We sell kitchen tools to shops and want a hand lever press, laid out like a potato ricer, for citrus halves, soft fruit and cooked vegetables. Home cooks want to keep the juice, which an ordinary ricer lets run away.

1. Volume: 100,000 a year.
2. Take half a fruit up to 70 mm across and 40 mm tall, wholly inside the press.
3. Put at least 500 N on the food from a 200 N push at the middle of the grip.
4. Survive a 300 N shove on the end of the lever with no lasting bend.
5. Catch at least 250 ml of juice below the food, and pour it into a glass 60 mm across.
6. Hold back seeds and anything else over 3 mm.
7. Let the cook empty the pulp in one go, without tools, while the juice stays in the press. The press must stay open by itself meanwhile.
8. Work standing on a worktop under one hand, without tipping, or held and squeezed.
9. Leave at least 35 mm between the grips where the fingers go, with the press closed and empty.
10. Closed, fit a cupboard space 300 mm long, 130 mm wide and 185 mm high.
11. Weigh no more than 1.1 kg, since it is lifted to pour.
12. Withstand acid juice, food just off the boil and daily dishwashing. No hollow may hold wash water.
13. Hang from a hook or cord up to 5 mm thick.
14. We press and weld stainless kitchenware and mould plastics. Our moulds take at most two side actions each, and we do no machining of production parts beyond drilling in a jig and tapping.

## Design

Positions are from the middle of the cup's base: x toward the grips, z up from the table.

## Force, depth and where the load goes

The lever must multiply the hand by at least 2.5. The fruit sets a strainer with an 82 mm bore, 57 mm deep from rim to floor edge. The floor bows up 6 mm, which leaves 51 mm above its crown.

The hinge is at x = -80 and the plunger's pin at x = -2.5, so the arms are 77.5 mm to the pin and 205 mm to the hand at x = 125.

- Force on the food: 200 × 205 / 77.5 = 529 N, or 0.11 MPa under an 80 mm disc.
- Pull on the hinge: 529 - 200 = 329 N, upward.
- On a worktop, a leg at x = 152 takes 200 × 125 / 152 = 164 N. At the handle's root, x = 50, that is 164 × 102 = 16.7 N m.

Without the leg, 200 N would act 89 mm outside the cup's base ring, and the press would tip.

## Choices that settle the layout

| Choice | Option | Result |
|---|---|---|
| Catching juice | Perforated cup over a bowl | Needs a second vessel; fails need 5 |
| | Solid cup with a fixed sieve | Pulp and juice tip out together |
| | **Solid cup, lift-out strainer** | Pulp leaves, juice stays |
| Hinge to plunger pin, along x | 60 mm | 625 N, but the pin can rise only 37 mm; the disc must climb 50 mm |
| | **77.5 mm** | 529 N; the pin can rise 53 mm |
| | 90 mm | 483 N, which fails need 3, and a longer press |
| Disc on lever | Rigid | With the lever 10° up, the disc is 5 mm off centre in a bore with 1 mm to spare |
| | Swinging freely | With the pin 50 mm up, it hangs over 50 mm off the strainer's axis |
| | **Swinging between stops, -7° to +1°** | Enters the flared mouth; the bore then centres it |
| Lever | 1.5 mm steel | Its wall weighs nearly three times as much: 1.5 × 7.9 against 3 × 1.4 |
| | **Glass-filled nylon, 3 mm wall** | Light, and cool to hold |
| Cup wall | 1.0 mm | Saves 280 g; wall bending stress rises 4 times |
| | 1.5 mm | Saves 140 g, but reaches 425 MPa under the shove of need 4, past yield |
| | **2 mm** | 239 to 276 MPa under that shove, against a typical yield of about 276 MPa |

## Getting juice out and keeping pulp in

The strainer has 107 holes of 2.5 mm, 525 mm² in all. Eight radial ribs, 1 mm high, keep the fruit off the floor between holes. The strainer hangs by its turned-down rim on the cup. Its bore stands 4.2 mm inside the cup's wall, so juice can flow up between them to the spout.

The cup's 92 mm inside diameter gives about 292 ml below the strainer. The spout's window starts at z = 53.7, above that level. The spout is on the cup's side, square to the handles, with its lip at z = 97 and about 38 mm wide.

The disc is bowed like the floor. It comes to rest on the ribs, 1.1 mm above the floor. Eight drains return liquid that gets above it.

## A plunger that finds the bore

The stem's two sides run on above their pin as a post, into two windows of a steel yoke in the lever. The windows' edges are the swing stops. Over roughly the last 20 mm the bore holds the post off both.

The yoke presses up on two moulded bosses, 32 mm apart. Each takes 265 N on about 32 mm², or 8 MPa, so the screws carry no pressing load.

## Joining plastic handles to a thin cup

At the handle, 16.7 N m over a plate 28 mm tall is a push and pull of about 600 N. Curved 2.5 mm saddles with a seam all round spread this over the wall. Steel brackets are welded to the saddles, so no weld or screw goes through the cup.

The handle wedges on a tapering trough; one screw only keeps it there. At the hinge, a moulded lug hides the bracket and carries no pressing load. The bracket's web stops the open lever at 104°.

## Pieces, materials and processes

| Pieces | Material | Process and what it asks |
|---|---|---|
| Cup | 316, 2 mm | Two draws with an anneal; 12 mm base corner; window pierced afterwards |
| Strainer | 316, 0.8 mm | Drawn, restruck, pierced; rim turned down |
| Spout | 316, 0.8 mm | Pressed; flange curved to the cup |
| Disc | 316, 2 mm | Pressed and pierced; flat middle for the weld |
| Stem | 316, 1.5 mm | Progressive die; rib clear of the bends |
| Yoke, handle bracket | 304, 1.5 mm | Progressive die; the bracket's thread is tapped in an extruded collar |
| Hinge bracket | 304, 2.5 mm | Progressive die; bend radius one thickness |
| Two saddles | 304, 2.5 mm | Pressed to the cup's curve |
| Two pins | 304 | Cold-headed shoulder rivets; the shoulder keeps riveting from clamping the joint |
| Lever | PA6-GF30 | Moulded, cored from below; a side pin for each eye; laser-marked on top |
| Handle | PA6-GF30 | Moulded, parted in its middle plane; two slides; screw hole and hanging way drilled |
| Hinge lug | PA6-GF30 | Moulded, cored from its root; two side pins |

316 is used for the vessel, strainer and plunger because of acid and salt.

Bought parts: an M4 washer, an M4 × 8 countersunk screw with a locking patch, and two 3.5 × 13 tapping screws.

## Order of assembly

1. Weld spout and saddles to the cup, then the brackets to the saddles in a jig. Polish and leak-test.
2. Push on the handle and drive its screw. Slide on the lug and drop in the strainer.
3. Weld stem to disc. Screw the yoke into the lever, set the stem between its ears and rivet the plunger pin.
4. Lower the lever's eyes between bracket and lug, fit the hinge pin and washer, and rivet.

## Check against the brief

1. Volume: every process suits 100,000 a year; not costed.
2. Fruit: met, 82 mm bore and 51 mm of height for 70 and 40 mm.
3. Force: met, 529 N against 500 N.
4. 300 N on the lever's end: **missed**, as long as the strength isn't proved. In a 1.5 mm cup wall I estimate 425 MPa beside the handle saddle, against a typical yield of about 276 MPa. The wall is therefore 2 mm: 425 × (1.5 / 2)² = 239 MPa, for about 140 g more. A curved wall may gain only by the power 1.5, which gives 276 MPa, right at yield, and annealed 316 is guaranteed only 205 MPa. The handle saddle must therefore grow to lower the stress, and 2 mm must then still be proved on a sample. The other loaded pieces have to be worked out for the same shove. Until then the press is rated for 200 N at mid-grip.
5. Juice: 292 ml against 250 ml, met. The 38 mm lip suits the 60 mm glass; dripping is to be tested.
6. Seeds: met, 2.5 mm holes against 3 mm.
7. Emptying: the strainer lifts straight out, some 3 mm clear of the disc at worst. After hot food its bare steel rim can burn the fingers, so it needs a cool grip. The lever should stay open from about 83°; to be tested.
8. Worktop: met only for a push straight down; a forward push on the raised lever can tip the press. The lever ends at x = 156, over the leg. With 15 mm more, a push on its end would fall outside the leg and could lift the cup. No leg can bear the forward push: over a whole fruit, a push square to the lever meets the table near x = 400, and need 10 stops the leg near x = 205. Over a tall fruit the press must instead be held and squeezed, a hand on each grip, and a laser mark on the lever must say so. Whether need 8 allows this is to be asked of the buyer.
9. Finger room: met, 44 mm against 35 mm, at the inner end of the finger grips.
10. Space: met, 262 × 113 × 160 mm in 300 × 130 × 185 mm.
11. Mass: **missed** as drawn, by about 5 g. The steel is 121 cm³ at nearly 8.0 g/cm³, or 968 g, and the nylon 137 g, together 1,105 g; the cup is 567 g of it. Cup sheet 0.04 mm too thick would add another 11 g, and the rear foot, the larger handle saddle, the stronger stem and the strainer's cool grip add their own weight. All of this must be saved elsewhere, first by thinner sheet for the disc, whose strength has to be worked out.
12. Washing: lever and lug are open below, and the handle rinses through to a notch at its root. 316 withstands the juice, and the nylon melts only near 220 °C. Drainage, ageing and the grips' warmth are to be tested.
13. Hanging: met, a 6.5 mm way for 5 mm.
14. Tooling: met, two side actions at most, and no machining but drilling and tapping.

Weak spots that stay open, to be proof-tested once mended:

- At the rated load the toe of the handle saddle's weld reaches an estimated 276 × 164 / 300 = 151 MPa, but under the shove of point 4 it may reach yield.
- Fruit 15 mm off centre may yield the stem locally where its web ends, so the web must run higher or the sheet be thicker.
- About 60 N on the end of the open lever brings its stop near yield. If the buyer's 300 N applies here too, the stop must be strengthened.
- Standing open, the press tips at an estimated 14° of tilt, or 13° without the strainer, so a light knock can topple it. Hot juice could then scald, so the press needs a wide foot behind the cup, whose reach has to be worked out and whose weight must be saved elsewhere.
- The disc's gap grows to 5 mm in the flared mouth, where pulp can rise past it. If it spills over the rim in trials, the straight bore must reach higher.
- Closed, the two grips span about 86 mm over their outsides at the first finger scallop, and more beyond it, which is wide for a small hand. They must move closer, for which need 9 leaves 9 mm.

The model that follows doesn't have the rear foot, the strainer's cool grip or the lever's laser mark yet. These, the larger handle saddle, the stem, the grips' span, the weight over need 11 and the proof of need 4 hold up its release; the open stop and need 8 over a tall fruit wait for the buyer's answer.

design.py (build123d, millimetres) builds the pieces and their assembly, and ends with product, the parts list, where each made piece names the folder of its shop programs. Its other words: bodies: what moves as one, the first standing still; joins: how the copies of a body hold; joints: a tree, each at 0 in the pose drawn; after: joints that move first; holds_by: the pair that keeps a setting, or hand, or load; stops: copies that meet at the end of a range; followers: pushed along until they touch; order: each copy with the way it comes from, and how far; show: about six seconds of the product at work; set: formed after fitting; comes_out: pulls right out; pushed: stays until it is moved on; yearly: how many are made in a year; spec: the ratings, loads, sizes and flows of such a product.

FILE: design.py
"""Hand lever press with a spouted steel cup. The origin is the middle of the cup's base."""
from functools import cache
from math import acos, cos, degrees, radians, sin, sqrt, tan

from build123d import *


# Cup
CUP_R, CUP_H = 48, 104.2
CUP_T = 2  # bears the rated load at the saddles' seams; a shove on the lever's end may bring it to yield
CUP_CORNER, CUP_FLARE, CUP_RIM_R = 12, 1.5, 49.9
BASE_DISH, DISH_R = 1, (24, 30)  # keeps the base from rocking
WINDOW = [(17.3, 86, 3), (14.2, 70, 60), (9.5, 59, 20), (4.6, 53.7, 8)]  # x, z, radius: the opening follows the spout's hollow to its lowest point

# Spout: part of an upright ellipsoid on a flange that lies on the cup. Drawn for a cup of radius SPOUT_R, then scaled to the real one, 1% larger
SPOUT_R = 47.5
SPOUT_T, SPOUT_TOP, SPOUT_BLEND = 0.8, 96, 1.6
BULGE_AT, BULGE_R, BULGE_H = (0, -40, 108), 19.2, 59
SPOUT_EDGE = [(24, SPOUT_TOP), (20.5, 74), (13.5, 57), (0, 48)]

# Strainer
STRAINER_T, RIM_R, RIM_DROP = 0.8, 52.3, 2
MOUTH_R = 45.3  # leads the disc in, and centres the strainer in the cup
BORE_R, BORE_Z, BORE_BLEND = 41, 72, 100  # straight where it presses; the juice passes outside it
RIM_BENDS = (3, 1.4)
FLOOR_Z, FLOOR_CORNER = 48, 5
CROWN_R, CROWN_FOOT_R, CROWN_H = 13, 32, 6  # floor and disc bow up alike
RIBS, RIB_H, RIB_R, RIB_L = 8, 1, 3.3, 11
HOLE_D = 2.5
HOLE_RINGS = [(0, 1), (5, 6), (10, 12), (16.5, 8), (21, 8), (25.5, 16), (30, 16), (35, 40)]  # radius, count

# Pins: shoulder rivets, whose tubular tails are rolled over on steel
HINGE, PIVOT = (-80, 85.5), (-2.5, 115)
PIN_D, HEAD_D, HEAD_H = 5, 9, 2.2
PIN_HOLE, MOULDED_HOLE, SIDE_PLAY = 5.15, 5.2, 0.2
TAIL_D, TAIL_HOLE, TAIL_BORE, TAIL_DEPTH, ROLL_D, ROLL_H = 4, 4.1, 2.7, 0.8, 6.2, 0.65
WASHER_BORE, WASHER_D, WASHER_T = 4.3, 9, 0.8  # ISO 7089 M4

# Plunger
DISC_R, DISC_T, DISC_LIP, DISC_CORNER = BORE_R - 1, 2, 6, 5
DISC_Z = FLOOR_Z + 1.1 * RIB_H  # shut, it lies on the floor's sloping ribs
DRAINS, DRAIN_R = 8, 34  # holes in the trough inside the lip
STEM_T, STEM_W, STEM_FRONT, STEM_BACK = 1.5, 13, 2.5, -5.5
STEM_Z = DISC_Z + CROWN_H + DISC_T
STEM_WEB, STEM_WAIST = (STEM_Z, 109), (74, 94)
STEM_FACE = Plane((STEM_FRONT, 0, 0), x_dir=(0, 0, 1), z_dir=(-1, 0, 0))
BEAD_Z, BEAD_W, BEAD_H = (68, 104), 1.6, 1.2  # the rib is narrow, to clear the bends
HEEL_X = -10  # the sides widen toward the weld
POST_L, POST_FRONT, POST_BACK = 22.5, 5.5, 8  # from the pin: the stem's post plays in two windows of the yoke
SWING = (-7, 1)  # anywhere within this the disc enters the mouth; in the last 20 mm the bore holds it off both stops

# Yoke: a channel screwed up into the lever, whose ears carry the plunger
YOKE_T, YOKE_L, YOKE_Z = 1.5, 42, 136
YOKE_HALF = STEM_W / 2 + SIDE_PLAY + YOKE_T
YOKE_FACE = Plane((PIVOT[0], 0, YOKE_Z), x_dir=(1, 0, 0), z_dir=(0, 0, -1))
EAR_R, EAR_ANGLE = 7, 36
YOKE_SCREWS, YOKE_HOLE = (-16, 16), 3.7
YOKE_STRAP, YOKE_WINDOW = 7, 4.5  # the web between the windows, and how far they reach down the ears
TAPPING_D, TAPPING_L, TAPPING_HEAD = 3.5, 13, (6.6, 2.9)

# Lever. Rows: foot x, z and crown x, z of a D section, and its half width
OPEN = 104
LEVER_WALL = 3
LEVER_ROWS = [(-66, 74, -95, 83, 14.6), (-59.5, 93, -90, 109, 14.8), (-47.5, 109, -72, 130.5, 15.6), (-29.5, 117, -45.5, 145.5, 16.7),
              (-10, 121, -17, 153.5, 17.3), (10, 123.5, 8, 156.2, 17.5), (30, 125.5, 30, 156.2, 17.4), (50, 127, 50, 154.2, 17),
              (70, 128.5, 69.5, 151.3, 16.2), (90, 131, 89, 150.8, 15.2), (110, 134, 108.5, 153, 14.1), (130, 137.8, 128.3, 156.2, 13),
              (156, 142.9, 152.5, 160.4, 11.5)]  # it ends over the leg, so that a push on its end can't lift the cup
LEVER_BELLY = [(-68, 94.3), (-66, 103), (-60.5, 110.5), (-51, 115), (-35, 119), (-7, 123.5), (25, 127), (75, 130.8), (125, 138.3), (180, 149.8)]
LEVER_RIBS = [(-68, 104), *[(PIVOT[0] + x, 130) for x in YOKE_SCREWS], (55, 135), (95, 138), (132, 143)]  # x, z; the first closes the nose
RIB_T, DRAFT = 2.2, 0.7
BOSS_D, PILOT_D = 7.4, 2.8
EYE_R, EYE_Y = 5.5, (7.6, 10.9)  # the nose ends in two eyes, between the hinge bracket and the lug
EYE_GUSSET = 147  # each eye's front slopes up to the nose's tip, and ties it to the pin at the open stop
NOSE_X = -89.7  # the nose's tip is solid up to here

# Saddles: curved plates that spread the brackets' loads over the cup's wall. Corners y, z, radius of one half
SADDLE_T, BEAD_ROOM = 2.5, 1
SADDLE_R = CUP_R + SADDLE_T
HINGE_SADDLE = [(13, 94.5, 4), (13, 65.5, 4)]
HANDLE_SADDLE = [(19, 93.8, 5), (16.2, 76, 20), (6.5, 65.6, 10)]

# Hinge bracket and the lug that covers it. The lug is open below, to drain
LUG_W, LUG_R, LUG_WALL, LUG_EDGE = 26, 7.5, 2, 1.3
LUG_RISE, LUG_FALL = 1.5, 42
LUG_SLOT_X, LUG_ROOT_X, LUG_ROOT_Z = -68, -30, (64.5, 104.5)
LUG_FLARE_X, LUG_FLARE = -66, 10  # it widens over the saddle
LEVER_GAP = 0.5
BRACKET_T, BRACKET_HALF, BRACKET_ROOT_Z = 2.5, EYE_Y[0] - SIDE_PLAY, 67.5
STOP_R, STOP_WEB = LUG_R + 0.3, (6, 18)  # the open lever's nose lies flat on the bracket's web
STOP_FACE = Plane(Location((HINGE[0], 0, HINGE[1]), (0, LUG_FALL, 0))).offset(-STOP_R)
NOSE_STOP = 270 - LUG_FALL - OPEN

# Handle. Corners x, z, radius of its back and of its belly; half width and fullness at the ends of their lines and arcs
HANDLE_WALL, HANDLE_EDGE, HANDLE_CROWN = 3, 2.8, 0.8
HANDLE_BACK = [(38, 100.5, 0), (63, 90.6, 80), (167.5, 77.2, 10), (156.2, 0, 0)]
HANDLE_BELLY = [(38, 62.5, 0), (64, 62.6, 2000), (154, 63.3, 9), (147, 0, 0)]
HANDLE_SHAPE = [(22.2, 0.4), (20.7, 0.5), (19.3, 0.55), (12.2, 0.9), (12, 1.2), (12, 1.3)]
SCALLOP_X, SCALLOP_PITCH, SCALLOPS, SCALLOP_R, SCALLOP_TOP = 91.5, 16.4, 4, 11, 65.2
WELL_X, WELL_Z, WELL_W, WELL_H, WELL_R = 152, 68, 12.6, 14.4, 4.7
HOOK_WAY = Plane((157.5, 0, 58.5), x_dir=(0, 1, 0), z_dir=(cos(radians(70)), 0, sin(radians(70))))
HOOK_D = 6.5  # the hanging hole is drilled on through to the leg's hollow
LEG_POCKET_W, LEG_POCKET_Z, LEG_POCKET_FLARE = 16, (4, 59.3), 10
DRAIN_W = 5  # a notch in the root, at the socket's lowest point

# Handle bracket: a tapering trough on which the grip's socket wedges; the screw only keeps it there
TANG_T, TANG_HALF, TANG_SPLAY, TANG_TILT = 1.5, 8, 23, 1.3
TANG_FACE = Plane(Location((SADDLE_R, 0, 66.7), (0, -TANG_TILT, 0)))
TANG_WEB = (2, 66)
TANG_EDGE = [(-6, 25.6), (16, 21.6), (110, 6)]  # along the web, width of a flange; the socket runs on to the hanging hole
SCREW_AT, SCREW_D, SCREW_L, SCREW_HEAD_D, SCREW_KEY = 23, 4, 8, 8.96, 2.5  # ISO 10642 M4
SCREW_HOLE, SCREW_SUNK, COLLAR_H = 4.5, 4, 1.4  # the thread is tapped in an extruded collar
SCREW_FACE = Plane(TANG_FACE.from_local_coords((SCREW_AT, 0, -SCREW_SUNK)), x_dir=TANG_FACE.x_dir, z_dir=-TANG_FACE.z_dir)

# The pins' lengths to the shoulder, and what their tails grip: a washer beside the lug, and the yoke's far ear
HINGE_PIN, PLUNGER_PIN = (LUG_W + 2 * SIDE_PLAY, WASHER_T), (2 * YOKE_HALF - YOKE_T, YOKE_T)


def polar(centre, r, angle):
    return centre[0] + r * cos(radians(angle)), centre[1] + r * sin(radians(angle))


def rounded(corners, close=False):
    """A line through corners (x, y, radius)."""
    with BuildLine() as line:
        FilletPolyline([c[:2] for c in corners], radius=[c[2] for c in (corners if close else corners[1:-1])], close=close)
    return line.wire()


def drawn(corners, t):
    """A round shell whose underside runs through corners (r, z, radius)."""
    with BuildPart() as shell:
        with BuildSketch(Plane.XZ):
            add(Face(rounded(corners).offset_2d(t, side=Side.LEFT)))
        revolve(axis=Axis.Z)
    return shell.part


def across(outline, half):
    """An outline of x, z, drawn out to half on either side."""
    with BuildPart() as prism:
        with BuildSketch(Plane.XZ):
            add(outline)
        extrude(amount=half, both=True)
    return prism.part


def both_sides(corners):
    """Corners of one half, and their mirror image."""
    return [*corners, *[(-u, v, r) for u, v, r in reversed(corners)]]


def seen_from(face, x, z):
    """A point of the side view, along a channel's web and up from it."""
    point = face.to_local_coords(Vector(x, 0, z))
    return point.X, point.Z


def flange_plane(half, splay):
    return Plane((0, half, 0), x_dir=(1, 0, 0), z_dir=(0, -cos(radians(splay)), sin(radians(splay))))


def bend_end(t, splay=0):
    """How far up a flange its bend reaches."""
    return 2 * t * tan(radians(45 - splay / 2))


def channel(side, web, half, t, splay=0):
    """A bent channel along x, open upward. side: the corners of a flange; web: from and to."""
    with BuildPart() as bent:
        with BuildSketch(flange_plane(half, splay)):
            add(Face(rounded(side, True)))
        extrude(amount=t, dir=flange_plane(half, splay).z_dir)
        mirror(about=Plane.XZ)
        with BuildSketch(Plane.YZ.offset(web[0])):
            top = polar((-half, 0), bend_end(t, splay) + 0.5, 90 + splay)
            add(Face(rounded(both_sides([(*top, 0), (-half, 0, 2 * t)])).offset_2d(t, side=Side.LEFT)))
        extrude(amount=web[1] - web[0], dir=(1, 0, 0))
    return bent.part


def cup_body(r=CUP_R):
    return Solid.make_cylinder(r, 130).rotate(Axis.Z, 90)


def pin_hole(at, d=PIN_HOLE, start=-20):
    return Solid.make_cylinder(d / 2, 40, Plane((at[0], start, at[1]), z_dir=(0, 1, 0)))


def section_plane(foot, crown):
    up = Vector(crown[0] - foot[0], 0, crown[1] - foot[1])
    return Plane((foot[0], 0, foot[1]), x_dir=(0, 1, 0), z_dir=Vector(0, 1, 0).cross(up)), up.length


def arch(w, h, base, full=0.9):
    """An arch from side to side; full is 0.5 for an ellipse and 1 for a slightly squarer one."""
    side = [(w, base), (0.97 * w, base + 0.68 * (h - base)), (full * w, base + 1.26 * (h - base))]
    return Edge.make_bezier(*side, *[(-y, z) for y, z in reversed(side)])


def cup_shell():
    return drawn([(0, BASE_DISH, 0), (DISH_R[0], BASE_DISH, 10), (DISH_R[1], 0, 10), (CUP_R, 0, CUP_CORNER), (CUP_R, CUP_H - CUP_T, CUP_FLARE), (CUP_RIM_R, CUP_H - CUP_T, 0)], CUP_T)


def make_cup():
    with BuildPart() as cup:
        add(cup_shell())
        with BuildSketch(Plane.XZ):
            add(Face(rounded(both_sides(WINDOW), True)))
        extrude(amount=CUP_RIM_R, dir=(0, -1, 0), mode=Mode.SUBTRACT)
    return cup.part


def spout_form(t):
    """The cup with the spout's bulge on it, t larger all round."""
    with BuildPart() as form:
        with BuildSketch(Plane.YZ.shift_origin(BULGE_AT)):
            Ellipse(BULGE_R + t, BULGE_H + t)
            split(bisect_by=Plane.YZ)
        revolve(axis=Axis(BULGE_AT, (0, 0, 1)))
        add(cup_body(SPOUT_R + t))
        split(bisect_by=Plane.XY.offset(BULGE_AT[2]), keep=Keep.BOTTOM)
        fillet(edges().filter_by(GeomType.BSPLINE).filter_by(lambda e: e.center().Z < SPOUT_TOP), SPOUT_BLEND + SPOUT_T - t)
    return form.part


def make_spout():
    with BuildPart() as spout:
        with BuildSketch(Plane.XZ):
            with BuildLine():
                edge = Spline(*SPOUT_EDGE, *[(-x, z) for x, z in reversed(SPOUT_EDGE[:-1])])
                Line(edge @ 1, edge @ 0)
            make_face()
            fillet(vertices(), 2)
        extrude(amount=2 * SPOUT_R)
        add(spout_form(SPOUT_T), mode=Mode.INTERSECT)
        add(spout_form(0), mode=Mode.SUBTRACT)
    return spout.part.scale(CUP_R / SPOUT_R)


def crowned(z):
    return [(0, z + CROWN_H, 0), (CROWN_R, z + CROWN_H, 8), (CROWN_FOOT_R, z, 8)]


def floor_rib(r):
    """A round-ended bar along the slope of the floor."""
    slope = Plane(((CROWN_R + CROWN_FOOT_R) / 2, 0, FLOOR_Z + CROWN_H / 2), x_dir=(CROWN_FOOT_R - CROWN_R, 0, -CROWN_H), z_dir=(CROWN_H, 0, CROWN_FOOT_R - CROWN_R))
    with BuildPart() as rib:
        with BuildSketch(Plane.XZ):
            SlotCenterToCenter(RIB_L, 2 * r)
            split(bisect_by=Plane.XZ)
        revolve(axis=Axis.X)
        split(bisect_by=Plane.XY.offset(RIB_R - RIB_H - STRAINER_T * (0.5 if r == RIB_R else 1.5)))
    return slope * Pos(0, 0, RIB_H - RIB_R) * rib.part


def strainer_shell():
    under, wall, skirt = FLOOR_Z - STRAINER_T, BORE_R + STRAINER_T, RIM_R - STRAINER_T
    with BuildPart() as shell:
        add(drawn([*crowned(under), (wall, under, FLOOR_CORNER), (wall, BORE_Z, BORE_BLEND), (MOUTH_R + STRAINER_T, CUP_H, RIM_BENDS[0]),
                   (skirt, CUP_H, RIM_BENDS[1]), (skirt, CUP_H - RIM_DROP, 0)], STRAINER_T))
        with PolarLocations(0, RIBS):
            add(floor_rib(RIB_R))
            add(floor_rib(RIB_R - STRAINER_T), mode=Mode.SUBTRACT)
    return shell.part


def strainer_holes():
    return [polar((0, 0), r, (k + 0.5) * 360 / count) for r, count in HOLE_RINGS for k in range(count)]


def make_strainer():
    with BuildPart() as strainer:
        add(strainer_shell())
        with BuildSketch():
            with Locations(strainer_holes()):
                Circle(HOLE_D / 2)
        extrude(amount=CUP_H, mode=Mode.SUBTRACT)
    return strainer.part


def disc_shell(lip=DISC_LIP):
    return drawn([*crowned(DISC_Z), (DISC_R, DISC_Z, DISC_CORNER), (DISC_R, DISC_Z + lip, 0)], DISC_T)


def make_disc():
    with BuildPart() as disc:
        add(disc_shell())
        with BuildSketch():
            with PolarLocations(DRAIN_R, DRAINS):
                Circle(HOLE_D / 2)
        extrude(amount=CUP_H, mode=Mode.SUBTRACT)
    return disc.part


def stem_side():
    """A side of the stem with its post, whose edges stand upright at the ends of the swing."""
    def post(side, up, swing):
        return polar(polar(PIVOT, side, -swing), up, 90 - swing)

    root = STEM_FRONT - bend_end(STEM_T)
    corners = [(HEEL_X, STEM_Z, 0), (root, STEM_Z, 0), (root, STEM_WEB[1] + 1.5, 0.8), (*post(POST_FRONT, -2, SWING[0]), 2), (*post(POST_FRONT, POST_L, SWING[0]), 1),
               (*post(-POST_BACK, POST_L, SWING[1]), 1), (*post(-POST_BACK, -7, SWING[1]), 10), (STEM_BACK, STEM_WAIST[1], 20), (STEM_BACK, STEM_WAIST[0], 20)]
    return [(*seen_from(STEM_FACE, x, z), r) for x, z, r in corners]


def bead(x):
    with BuildPart() as frustum:
        with BuildSketch(Plane.YZ.offset(x)):
            with Locations((0, sum(BEAD_Z) / 2)):
                SlotOverall(BEAD_Z[1] - BEAD_Z[0] + 2 * BEAD_H, BEAD_W + 2 * BEAD_H, rotation=90)
        extrude(amount=BEAD_H, taper=45)
    return frustum.part


def make_stem():
    with BuildPart() as stem:
        add(STEM_FACE * channel(stem_side(), STEM_WEB, STEM_W / 2, STEM_T))
        add(bead(STEM_FRONT))
        add([bead(STEM_FRONT - STEM_T), pin_hole(PIVOT)], mode=Mode.SUBTRACT)
    return stem.part


def yoke_side():
    end, root = YOKE_L / 2, bend_end(YOKE_T)
    tip = YOKE_Z - PIVOT[1] + EAR_R / sin(radians(EAR_ANGLE))
    shoulder = tip - end / tan(radians(EAR_ANGLE))
    return [(end, root, 0), (end, shoulder, 1), (0, tip, EAR_R), (-end, shoulder, 1), (-end, root, 0)]


def yoke_window(side, reach):
    """A window for one side of the stem's post. It runs through the bend."""
    return [(x, side * y, 1) for x, y in ((-POST_BACK, YOKE_STRAP / 2), (POST_FRONT, YOKE_STRAP / 2), (POST_FRONT, reach), (-POST_BACK, reach))]


def make_yoke():
    with BuildPart() as yoke:
        add(channel(yoke_side(), (-YOKE_L / 2, YOKE_L / 2), YOKE_HALF, YOKE_T))
        with BuildSketch():
            add([Face(rounded(yoke_window(side, YOKE_L), True)) for side in (1, -1)])
        extrude(amount=YOKE_WINDOW, dir=(0, 0, 1), mode=Mode.SUBTRACT)
        with Locations([(x, 0) for x in YOKE_SCREWS]):
            Hole(YOKE_HOLE / 2)
        add([pin_hole((0, YOKE_Z - PIVOT[1]), TAIL_HOLE), pin_hole((0, YOKE_Z - PIVOT[1]), start=0)], mode=Mode.SUBTRACT)
    return yoke.part


@cache
def lever_loft(wall=0):
    sections = []
    for *line, w in LEVER_ROWS:
        plane, h = section_plane(line[:2], line[2:])
        back = arch(w - wall, h - wall, -wall / 3)
        sections.append(plane * Wire([back, Edge.make_line(back @ 1, back @ 0)]))
    return Solid.make_loft(sections)


def lever_outside():
    with BuildPart() as outside:
        add(lever_loft())
        fillet(faces().sort_by(Axis.X)[-1].edges().sort_by(SortBy.LENGTH)[-1], 1.5)
    return outside.part


def above_belly():
    """All that lies above the lever's lower edge."""
    r = LUG_R + LEVER_GAP
    with BuildSketch() as side:
        with BuildLine():
            belly = Spline(*LEVER_BELLY)
            nose = CenterArc(HINGE, r, 90, NOSE_STOP + degrees(acos(STOP_R / r)) - 90)
            Line(nose @ 0, belly @ 0)
            far = polar(polar(HINGE, STOP_R, NOSE_STOP), 50, NOSE_STOP + 90)
            Polyline(nose @ 1, far, (far[0], 190), (200, 190), (200, LEVER_BELLY[-1][1]), belly @ 1)
        make_face()
    return across(side.sketch, 50)


def cross_wall(x0, x1, z):
    """A wall across the lever, x0 to x1 thick at height z, with draft."""
    lean = tan(radians(DRAFT))
    return across(Face(Wire.make_polygon([(x0 + 30 * lean, z - 30), (x1 - 30 * lean, z - 30), (x1 + 50 * lean, z + 50), (x0 - 50 * lean, z + 50)])), 25)


def nose_cheeks(outside):
    """Two drafted wedges beside the hinge bracket, rounded about the pin."""
    back, lean = 90 - DRAFT, tan(radians(DRAFT))
    tip = polar(HINGE, -EYE_R / sin(radians(EYE_GUSSET - back) / 2), (EYE_GUSSET + back) / 2)
    with BuildPart() as cheeks:
        with BuildSketch(Plane.YZ):
            Polygon(*[(y + side * up * lean, HINGE[1] + up) for y, side, up in ((EYE_Y[0], -1, 60), (EYE_Y[0], -1, -10), (outside, 1, -10), (outside, 1, 60))], align=None)
        extrude(amount=120, dir=(-1, 0, 0))
        mirror(about=Plane.XZ)
        add(across(Face(rounded([(*polar(tip, 70, back), 0), (*polar(tip, 70, EYE_GUSSET), 0), (*tip, EYE_R)], True)), 25), mode=Mode.INTERSECT)
    return cheeks.part


@cache
def lever_room():
    """The hollow under the lever: wide bays between its ribs, and two bosses for the yoke."""
    tip = LEVER_ROWS[-1][2] - 1
    with BuildPart() as frame:
        add([cross_wall(x - RIB_T / 2, x + RIB_T / 2, z) for x, z in LEVER_RIBS])
        add([cross_wall(tip, tip + 12, 150), cross_wall(NOSE_X - 12, NOSE_X, 90), nose_cheeks(20)])
        with BuildSketch(YOKE_FACE):
            Rectangle(YOKE_L + 2, 2 * YOKE_HALF)
        extrude(amount=40, taper=-DRAFT, mode=Mode.SUBTRACT)
        for d, taper, mode in ((BOSS_D, -DRAFT, Mode.ADD), (PILOT_D, DRAFT, Mode.SUBTRACT)):
            with BuildSketch(Plane(YOKE_FACE.origin)):
                with Locations([(x, 0) for x in YOKE_SCREWS]):
                    Circle(d / 2)
            extrude(amount=25, taper=taper, mode=mode)
    return lever_loft(LEVER_WALL) - frame.part


def make_lever():
    with BuildPart() as lever:
        add(lever_outside())
        add(above_belly() + nose_cheeks(EYE_Y[1]), mode=Mode.INTERSECT)
        add(lever_room(), mode=Mode.SUBTRACT)
        add(pin_hole(HINGE, MOULDED_HOLE), mode=Mode.SUBTRACT)
    return lever.part

def make_saddle(corners, way):
    with BuildPart() as saddle:
        with BuildSketch(Plane.YZ):
            add(Face(rounded(both_sides(corners), True)))
        extrude(amount=2 * CUP_R, dir=(way, 0, 0))
        add(cup_body(SADDLE_R) - cup_body(), mode=Mode.INTERSECT)
    return saddle.part


def make_hinge_saddle():
    return make_saddle(HINGE_SADDLE, -1)


def make_handle_saddle():
    return make_saddle(HANDLE_SADDLE, 1)


def lug_nose(r):
    """Where the lug's top and underside would meet, round a nose of radius r."""
    return polar(HINGE, r / sin(radians(LUG_RISE + LUG_FALL) / 2), 180 + (LUG_RISE - LUG_FALL) / 2)


def lug_outline(inset=0):
    nose = lug_nose(LUG_R)
    corners = [(*nose, LUG_R), (*polar(nose, 39, -LUG_FALL), 25), *[(LUG_ROOT_X, z, 0) for z in LUG_ROOT_Z], (*polar(nose, 38, LUG_RISE), 40)]
    with BuildSketch() as side:
        add(Face(rounded(corners, True)))
        if inset:
            offset(amount=-inset)
    return side.sketch

def lug_plan(half):
    """A wedge, half to either side at the hinge pin, that flares toward the cup."""
    knee = polar((HINGE[0], half), LUG_FLARE_X - HINGE[0], DRAFT)
    side = [(*polar(knee, -35, DRAFT), 0), (*knee, 40), (*polar(knee, 45, LUG_FLARE), 0)]
    with BuildPart() as wedge:
        with BuildSketch():
            add(Face(rounded([*side, *[(x, -y, r) for x, y, r in reversed(side)]], True)))
        extrude(amount=120, dir=(0, 0, 1))
    return wedge.part


def lug_outside():
    with BuildPart() as outside:
        add(across(lug_outline(), LUG_W))
        add(lug_plan(LUG_W / 2), mode=Mode.INTERSECT)
        fillet([e for e in edges() if abs(e.center().Y) > 1 and e.center().X < LUG_ROOT_X - 1 and e.bounding_box().size.X > 0.1], LUG_EDGE)
    return outside.part


def lug_room():
    with BuildSketch() as side:
        add(lug_outline(LUG_WALL))
        Polygon((HINGE[0], HINGE[1]), (HINGE[0], 62), (LUG_ROOT_X - LUG_WALL, 58), (LUG_ROOT_X - LUG_WALL, HINGE[1]), align=None)
        split(bisect_by=Plane.YZ.offset(LUG_SLOT_X))
    return across(side.sketch, LUG_W) & lug_plan(LUG_W / 2 - LUG_WALL)


def make_hinge_lug():
    with BuildPart() as lug:
        add(lug_outside())
        with BuildSketch(Plane.YZ.offset(LUG_SLOT_X)):
            with Locations((0, HINGE[1])):
                Rectangle(2 * EYE_Y[1] + SIDE_PLAY, 50)
        extrude(amount=-25, taper=-DRAFT, mode=Mode.SUBTRACT)
        add([lug_room(), cup_body(), pin_hole(HINGE, MOULDED_HOLE)], mode=Mode.SUBTRACT)
    return lug.part


def hinge_bracket_side():
    """An ear that reaches from the pin to the saddle."""
    r, root = LUG_R - LUG_WALL - SIDE_PLAY, bend_end(BRACKET_T)
    nose, x = lug_nose(r), -sqrt(SADDLE_R ** 2 - (BRACKET_HALF - BRACKET_T) ** 2)
    top = nose[1] + (x - nose[0]) * tan(radians(LUG_RISE))
    return [(STOP_WEB[1], root, 0), (*seen_from(STOP_FACE, x, BRACKET_ROOT_Z), 0), (*seen_from(STOP_FACE, x, top), 0),
            (*seen_from(STOP_FACE, *nose), r), (2, STOP_R - r, 4), (STOP_WEB[0] - 1.5, root, 2)]


def make_hinge_bracket():
    with BuildPart() as bracket:
        add(channel(hinge_bracket_side(), STOP_WEB, BRACKET_HALF, BRACKET_T))
        add(pin_hole((0, STOP_R)), mode=Mode.SUBTRACT)
    return bracket.part


def boat(back, belly, w, full, r):
    """A section with a nearly flat back, its edges rounded by r, over a round belly."""
    plane, h = section_plane(back, belly)
    sag = HANDLE_CROWN * w / 20
    corner, peak = Vector(w, sag), Vector(0, -sag)
    start, end = corner + (peak - corner) * r / w, corner + Vector(0, r)
    edge = Edge.make_bezier(start, corner, end)
    return plane * Wire([Edge.make_bezier((-start.X, start.Y), peak, start), edge, arch(w, h, end.Y, full), edge.mirror(Plane.YZ)])


def handle_loft():
    backs, bellies = rounded(HANDLE_BACK).order_edges(), rounded(HANDLE_BELLY).order_edges()
    with BuildPart() as body:
        for back, belly, (w0, f0), (w1, f1) in zip(backs, bellies, HANDLE_SHAPE, HANDLE_SHAPE[1:]):
            steps = (0, 1) if back.geom_type == GeomType.LINE else (0, 0.2, 0.4, 0.6, 0.8, 1)
            add(Solid.make_loft([boat(tuple(back @ u), tuple(belly @ u), w0 + u * (w1 - w0), f0 + u * (f1 - f0), HANDLE_EDGE) for u in steps]))
    return body.part


def handle_outside():
    with BuildPart() as scallop:
        with BuildSketch():
            with BuildLine():
                waist = ThreePointArc((SCALLOP_R + 11, -18), (SCALLOP_R, 0), (SCALLOP_R + 11, 18))
                Polyline(waist @ 1, (0, 18), (0, -18), waist @ 0)
            make_face()
        revolve(axis=Axis.Y)
    with BuildPart() as outside:
        add(handle_loft())
        fillet(faces().sort_by(Axis.Z)[0].edges(), 1.5)
        for k in range(SCALLOPS):
            add(Pos(SCALLOP_X + k * SCALLOP_PITCH, 0, SCALLOP_TOP - SCALLOP_R) * Rot(0, 90, 0) * scallop.part, mode=Mode.SUBTRACT)
    return outside.part


def handle_socket():
    """The grip's hollow wraps the bracket's flanks, web and top edges; its mouth takes the saddle and its weld."""
    with BuildPart() as socket:
        for x, width in TANG_EDGE:
            top = polar((TANG_HALF, 0), width, 90 - TANG_SPLAY)
            with BuildSketch(Plane.YZ.offset(x)):
                add(Face(rounded(both_sides([(*polar(top, TANG_T, 180 - TANG_SPLAY), 0), (*top, 0), (TANG_HALF, 0, 2 * TANG_T)]), True)))
        loft(ruled=True)
    with BuildPart() as mouth:
        for x, grow in ((CUP_R - 5, 2 * BEAD_ROOM), (CUP_R + 4, BEAD_ROOM / 4)):
            with BuildSketch(Plane.YZ.offset(x)):
                add(Face(rounded(both_sides(HANDLE_SADDLE), True).offset_2d(grow)))
        loft()
        with BuildSketch(Plane.YZ.offset(CUP_R + 4)):
            with Locations((0, HANDLE_SADDLE[-1][1])):
                Rectangle(DRAIN_W, 10)
        extrude(amount=-9, taper=-5)
        add(cup_body(SADDLE_R + BEAD_ROOM), mode=Mode.INTERSECT)
    return TANG_FACE * socket.part + mouth.part


def leg_pocket(depth=12):
    """A trough with flaring sides in the leg's inner face."""
    (x1, z1, _), (x0, z0, _) = HANDLE_BACK[-2:]
    floor = lambda z: x0 + (x1 - x0) * (z - z0) / (z1 - z0) - HANDLE_WALL
    low, high = LEG_POCKET_Z
    with BuildPart() as pocket:
        for back in (0, depth):
            grow, flare = back * tan(radians(DRAFT)), back * tan(radians(LEG_POCKET_FLARE))
            plane, h = section_plane((floor(low) - back, low - grow), (floor(high) - back, high + grow))
            with BuildSketch(plane):
                RectangleRounded(LEG_POCKET_W + 2 * flare, h, 1 + flare / 2, align=(Align.CENTER, Align.MIN))
        loft()
    return pocket.part


def handle_well():
    with BuildPart() as well:
        with BuildSketch(Plane.YZ.offset(WELL_X)):
            with Locations((0, WELL_Z)):
                RectangleRounded(WELL_W, WELL_H, WELL_R)
        extrude(amount=30, taper=-DRAFT)
    return well.part


def make_handle():
    with BuildPart() as handle:
        add(handle_outside())
        for hollow in (cup_body(), handle_socket(), leg_pocket(), handle_well()):
            add(hollow, mode=Mode.SUBTRACT)
        with Locations(HOOK_WAY):
            Cylinder(HOOK_D / 2, 20, mode=Mode.SUBTRACT)
        with Locations(SCREW_FACE.offset(1)):
            CounterSinkHole(SCREW_HOLE / 2, SCREW_HEAD_D / 2 + 1, SCREW_L, 90)
    return handle.part


def tang_side():
    """A flange of the handle bracket. Its end is cut to the saddle's curve; the web stops short, so that the trough drains."""
    def end(width):
        inside = TANG_FACE.from_local_coords(flange_plane(TANG_HALF, TANG_SPLAY).from_local_coords((0, width, TANG_T)))
        return sqrt(SADDLE_R ** 2 - inside.Y ** 2) - inside.X

    def edge(x, a, b):
        return x, a[1] + (x - a[0]) * (b[1] - a[1]) / (b[0] - a[0]), 0

    root, top = bend_end(TANG_T, TANG_SPLAY), TANG_EDGE[0][1] - 1
    return [(end(root), root, 0), (TANG_WEB[1], root, 0), edge(TANG_WEB[1], *TANG_EDGE[1:]), (*TANG_EDGE[1], 0),
            edge(end(top), *TANG_EDGE[:2]), (end(top / 2), top / 2, 100)]


def make_handle_bracket():
    with BuildPart() as bracket:
        add(channel(tang_side(), TANG_WEB, TANG_HALF, TANG_T, TANG_SPLAY))
        with Locations((SCREW_AT, 0, 0)):
            Cylinder((SCREW_D + TANG_T) / 2, TANG_T + COLLAR_H, align=(Align.CENTER, Align.CENTER, Align.MIN))
            Hole(SCREW_D / 2)
    return bracket.part


def make_washer():
    with BuildPart() as washer:
        Cylinder(WASHER_D / 2, WASHER_T, align=(Align.CENTER, Align.CENTER, Align.MIN))
        Hole(WASHER_BORE / 2)
    return washer.part


def make_handle_screw():
    head = (SCREW_HEAD_D - SCREW_D) / 2
    with BuildPart() as screw:
        Cone(SCREW_D / 2, SCREW_HEAD_D / 2, head, align=(Align.CENTER, Align.CENTER, Align.MAX))
        Cylinder(SCREW_D / 2, SCREW_L, align=(Align.CENTER, Align.CENTER, Align.MAX))
        with BuildSketch():
            RegularPolygon(SCREW_KEY / 2, 6, major_radius=False)
        extrude(amount=-0.6 * head, mode=Mode.SUBTRACT)
    return screw.part


def make_yoke_screw():
    with BuildPart() as screw:
        Cylinder(TAPPING_HEAD[0] / 2, TAPPING_HEAD[1], align=(Align.CENTER, Align.CENTER, Align.MIN))
        fillet(edges().sort_by(Axis.Z)[-1], 1.2)
        Cylinder(TAPPING_D / 2, TAPPING_L, align=(Align.CENTER, Align.CENTER, Align.MAX))
        with BuildSketch(Plane.XY.offset(TAPPING_HEAD[1])):
            Rectangle(3.6, 0.8)
            Rectangle(0.8, 3.6)
        extrude(amount=-1.5, mode=Mode.SUBTRACT)
    return screw.part


def pin_dome():
    return Edge.make_tangent_arc((0, HEAD_H), (1, 0), (HEAD_D / 2, 0.4))


def pin_shank(body, grip):
    """From the head's rim, past the shoulder, to where the tail leaves what it grips."""
    return [(HEAD_D / 2, 0), (PIN_D / 2, 0), (PIN_D / 2, -body), (TAIL_D / 2, -body), (TAIL_D / 2, -body - grip)]


def make_pin(body, grip):
    """A domed shoulder rivet as set, its head above z = 0."""
    bore, seat = TAIL_BORE / 2, -body - grip
    with BuildPart() as pin:
        with BuildSketch(Plane.XZ):
            with BuildLine():
                dome = pin_dome()
                add(dome)
                Polyline(dome @ 1, *pin_shank(body, grip), (ROLL_D / 2, seat), (ROLL_D / 2, seat - ROLL_H), (bore, seat - ROLL_H), (bore, seat + TAIL_DEPTH), (0, seat + TAIL_DEPTH), dome @ 0)
            make_face()
        revolve(axis=Axis.Z)
    return pin.part


def make_hinge_pin():
    return make_pin(*HINGE_PIN)


def make_plunger_pin():
    return make_pin(*PLUNGER_PIN)


if __name__ == "__main__":
    yoke_screw = make_yoke_screw()
    assembly = Compound(children=[
        Location() * make_cup(),  # Cup-1
        Location() * make_spout(),  # Spout-1
        Location() * make_hinge_saddle(),  # Hinge saddle-1
        Location(STOP_FACE) * make_hinge_bracket(),  # Hinge bracket-1
        Location() * make_handle_saddle(),  # Handle saddle-1
        Location(TANG_FACE) * make_handle_bracket(),  # Handle bracket-1
        Location() * make_handle(),  # Handle-1
        Location(SCREW_FACE) * make_handle_screw(),  # Handle screw-1
        Location() * make_hinge_lug(),  # Hinge lug-1
        Location() * make_strainer(),  # Strainer-1
        Location() * make_lever(),  # Lever-1
        Location(YOKE_FACE) * make_yoke(),  # Yoke-1
        *[Location(YOKE_FACE) * Pos(x, 0, YOKE_T) * yoke_screw for x in YOKE_SCREWS],  # Yoke screw
        Location() * make_stem(),  # Stem-1
        Location() * make_disc(),  # Disc-1
        Location((HINGE[0], -HINGE_PIN[0] / 2, HINGE[1]), (90, 0, 0)) * make_hinge_pin(),  # Hinge pin-1
        Location((HINGE[0], HINGE_PIN[0] / 2, HINGE[1]), (-90, 0, 0)) * make_washer(),  # Washer-1
        Location((PIVOT[0], -YOKE_HALF, PIVOT[1]), (90, 0, 0)) * make_plunger_pin(),  # Plunger pin-1
    ])

WET = {"material": "stainless steel 316", "finish": "polished stainless steel"}
DRY = {"material": "stainless steel 304", "finish": "stainless steel"}
BLACK = {"material": "PA6-GF30", "finish": "black plastic"}

product = {
    "name": "Hand lever press with a spouted cup",
    "yearly": 100000,
    "pieces": {
        "Cup": {"folder": "cup", **WET},
        "Spout": {"folder": "spout", **WET},
        "Strainer": {"folder": "strainer", **WET},
        "Disc": {"folder": "disc", **WET},
        "Stem": {"folder": "stem", **WET},
        "Yoke": {"folder": "yoke", **DRY},
        "Hinge saddle": {"folder": "hinge_saddle", **DRY},
        "Hinge bracket": {"folder": "hinge_bracket", **DRY},
        "Handle saddle": {"folder": "handle_saddle", **DRY},
        "Handle bracket": {"folder": "handle_bracket", **DRY},
        "Hinge pin": {"folder": "hinge_pin", **DRY, "set": True},
        "Plunger pin": {"folder": "plunger_pin", **DRY, "set": True},
        "Lever": {"folder": "lever", **BLACK},
        "Handle": {"folder": "handle", **BLACK},
        "Hinge lug": {"folder": "hinge_lug", **BLACK},
        "Washer": {"bought": "ISO7089 M4", **DRY},
        "Handle screw": {"bought": f"ISO10642 M{SCREW_D}x{SCREW_L}", **DRY},  # bought with a locking patch on its thread
        "Yoke screw": {"bought": f"TAPPING {TAPPING_D}x{TAPPING_L}", **DRY},
    },
    "bodies": {
        "cup": ["Cup-1"],
        "strainer": ["Strainer-1"],
        "lever": ["Lever-1", "Yoke-1", "Yoke screw-1", "Yoke screw-2", "Plunger pin-1"],
        "plunger": ["Stem-1", "Disc-1"],
    },
    "joins": [
        ["Spout-1", "Cup-1", "weld"],  # laser seams round the flange and along the window, which shut the lap
        ["Hinge saddle-1", "Cup-1", "weld"],  # laser seam all round
        ["Handle saddle-1", "Cup-1", "weld"],  # laser seam all round
        ["Hinge bracket-1", "Hinge saddle-1", "weld"],  # laser fillets at both ears, in a jig that holds the pin holes square to the cup
        ["Handle bracket-1", "Handle saddle-1", "weld"],  # laser fillets at both flanges
        ["Stem-1", "Disc-1", "weld"],  # laser fillet round the stem's end
        ["Plunger pin-1", "Yoke-1", "stake"],  # the far ear is clinched against the pin's shoulder
        ["Hinge pin-1", "Washer-1", "stake"],  # the washer is clinched against the pin's shoulder, and leaves the lug unloaded
    ],
    "joints": [
        {"name": "lever", "type": "hinge", "on": "cup", "moves": "lever", "at": [HINGE[0], 0, HINGE[1]], "axis": [0, -1, 0], "range": [0, OPEN], "holds_by": "hand"},
        {"name": "swing", "type": "hinge", "on": "lever", "moves": "plunger", "at": [PIVOT[0], 0, PIVOT[1]], "axis": [0, -1, 0], "range": list(SWING), "holds_by": "load"},  # the fruit and the bore steer it; outside, it hangs on a stop
        {"name": "strainer", "type": "slide", "on": "cup", "moves": "strainer", "at": [0, 0, CUP_H], "axis": [0, 0, 1], "range": [0, 70], "after": {"lever": OPEN}, "comes_out": True, "holds_by": "hand"},
    ],
    "followers": [{"joint": "swing", "between": ["Disc-1", "Strainer-1"], "pushed": True}],  # its weight keeps it on the first stop until the bore pushes it off
    "stops": [
        {"joint": "lever", "at": 0, "between": ["Disc-1", "Strainer-1"]},
        {"joint": "lever", "at": OPEN, "between": ["Lever-1", "Hinge bracket-1"]},
        *[{"joint": "swing", "at": end, "between": ["Stem-1", "Yoke-1"]} for end in SWING],
        {"joint": "strainer", "at": 0, "between": ["Strainer-1", "Cup-1"]},
    ],
    "order": [
        {"put": ["Cup-1"]},
        {"put": ["Spout-1"], "from": [0, -1, 0], "travel": 30},
        {"put": ["Hinge saddle-1"], "from": [-1, 0, 0], "travel": 30},
        {"put": ["Handle saddle-1"], "from": [1, 0, 0], "travel": 30},
        {"put": ["Hinge bracket-1"], "from": [-1, 0, 0], "travel": 30},
        {"put": ["Handle bracket-1"], "from": [1, 0, 0], "travel": 30},
        {"put": ["Handle-1"], "from": [1, 0, 0], "travel": 80},
        {"put": ["Handle screw-1"], "from": list(SCREW_FACE.z_dir), "travel": 20},
        {"put": ["Hinge lug-1"], "from": [-1, 0, 0], "travel": 50},
        {"put": ["Strainer-1"], "from": [0, 0, 1], "travel": 70},
        {"group": "plunger", "steps": [{"put": ["Disc-1"]}, {"put": ["Stem-1"], "from": [0, 0, 1], "travel": 20}]},
        {"group": "press", "steps": [
            {"put": ["Lever-1"]},
            {"put": ["Yoke-1"], "from": [0, 0, -1], "travel": 40},
            {"put": ["Yoke screw-1", "Yoke screw-2"], "from": [0, 0, -1], "travel": 45},
            {"put": ["@plunger"], "from": [0, 0, -1], "travel": 60},
            {"put": ["Plunger pin-1"], "from": [0, -1, 0], "travel": 35}]},
        {"put": ["@press"], "from": [0, 0, 1], "travel": 70},
        {"put": ["Hinge pin-1"], "from": [0, -1, 0], "travel": 40},
        {"put": ["Washer-1"], "from": [0, 1, 0], "travel": 10},
    ],
    "spec": {
        "size": [262, None, 160],
        "grams": 1090,  # with steel at 7.85 g/cm³; at the nearly 8.0 of 316 and 304 it is about 1,105 g
        "loads": [{"on": "Lever-1", "newtons": 200, "way": [0, 0, -1], "at": [125, 0, 155.5]}],  # a firm hand on the grip: 530 N on the fruit
        "flows": [{"of": "water", "bar": 0, "in": [0, 10, FLOOR_Z - 5], "out": [0, -CUP_R - 5, SPOUT_TOP - 3]}],
    },
    "show": [
        {"move": {"lever": OPEN}, "seconds": 1.5},
        {"move": {"strainer": 70}, "seconds": 1},
        {"move": {"strainer": 0}, "seconds": 1},
        {"move": {"lever": 25}, "seconds": 1},
        {"move": {"lever": 0}, "seconds": 1.5},
    ],
}
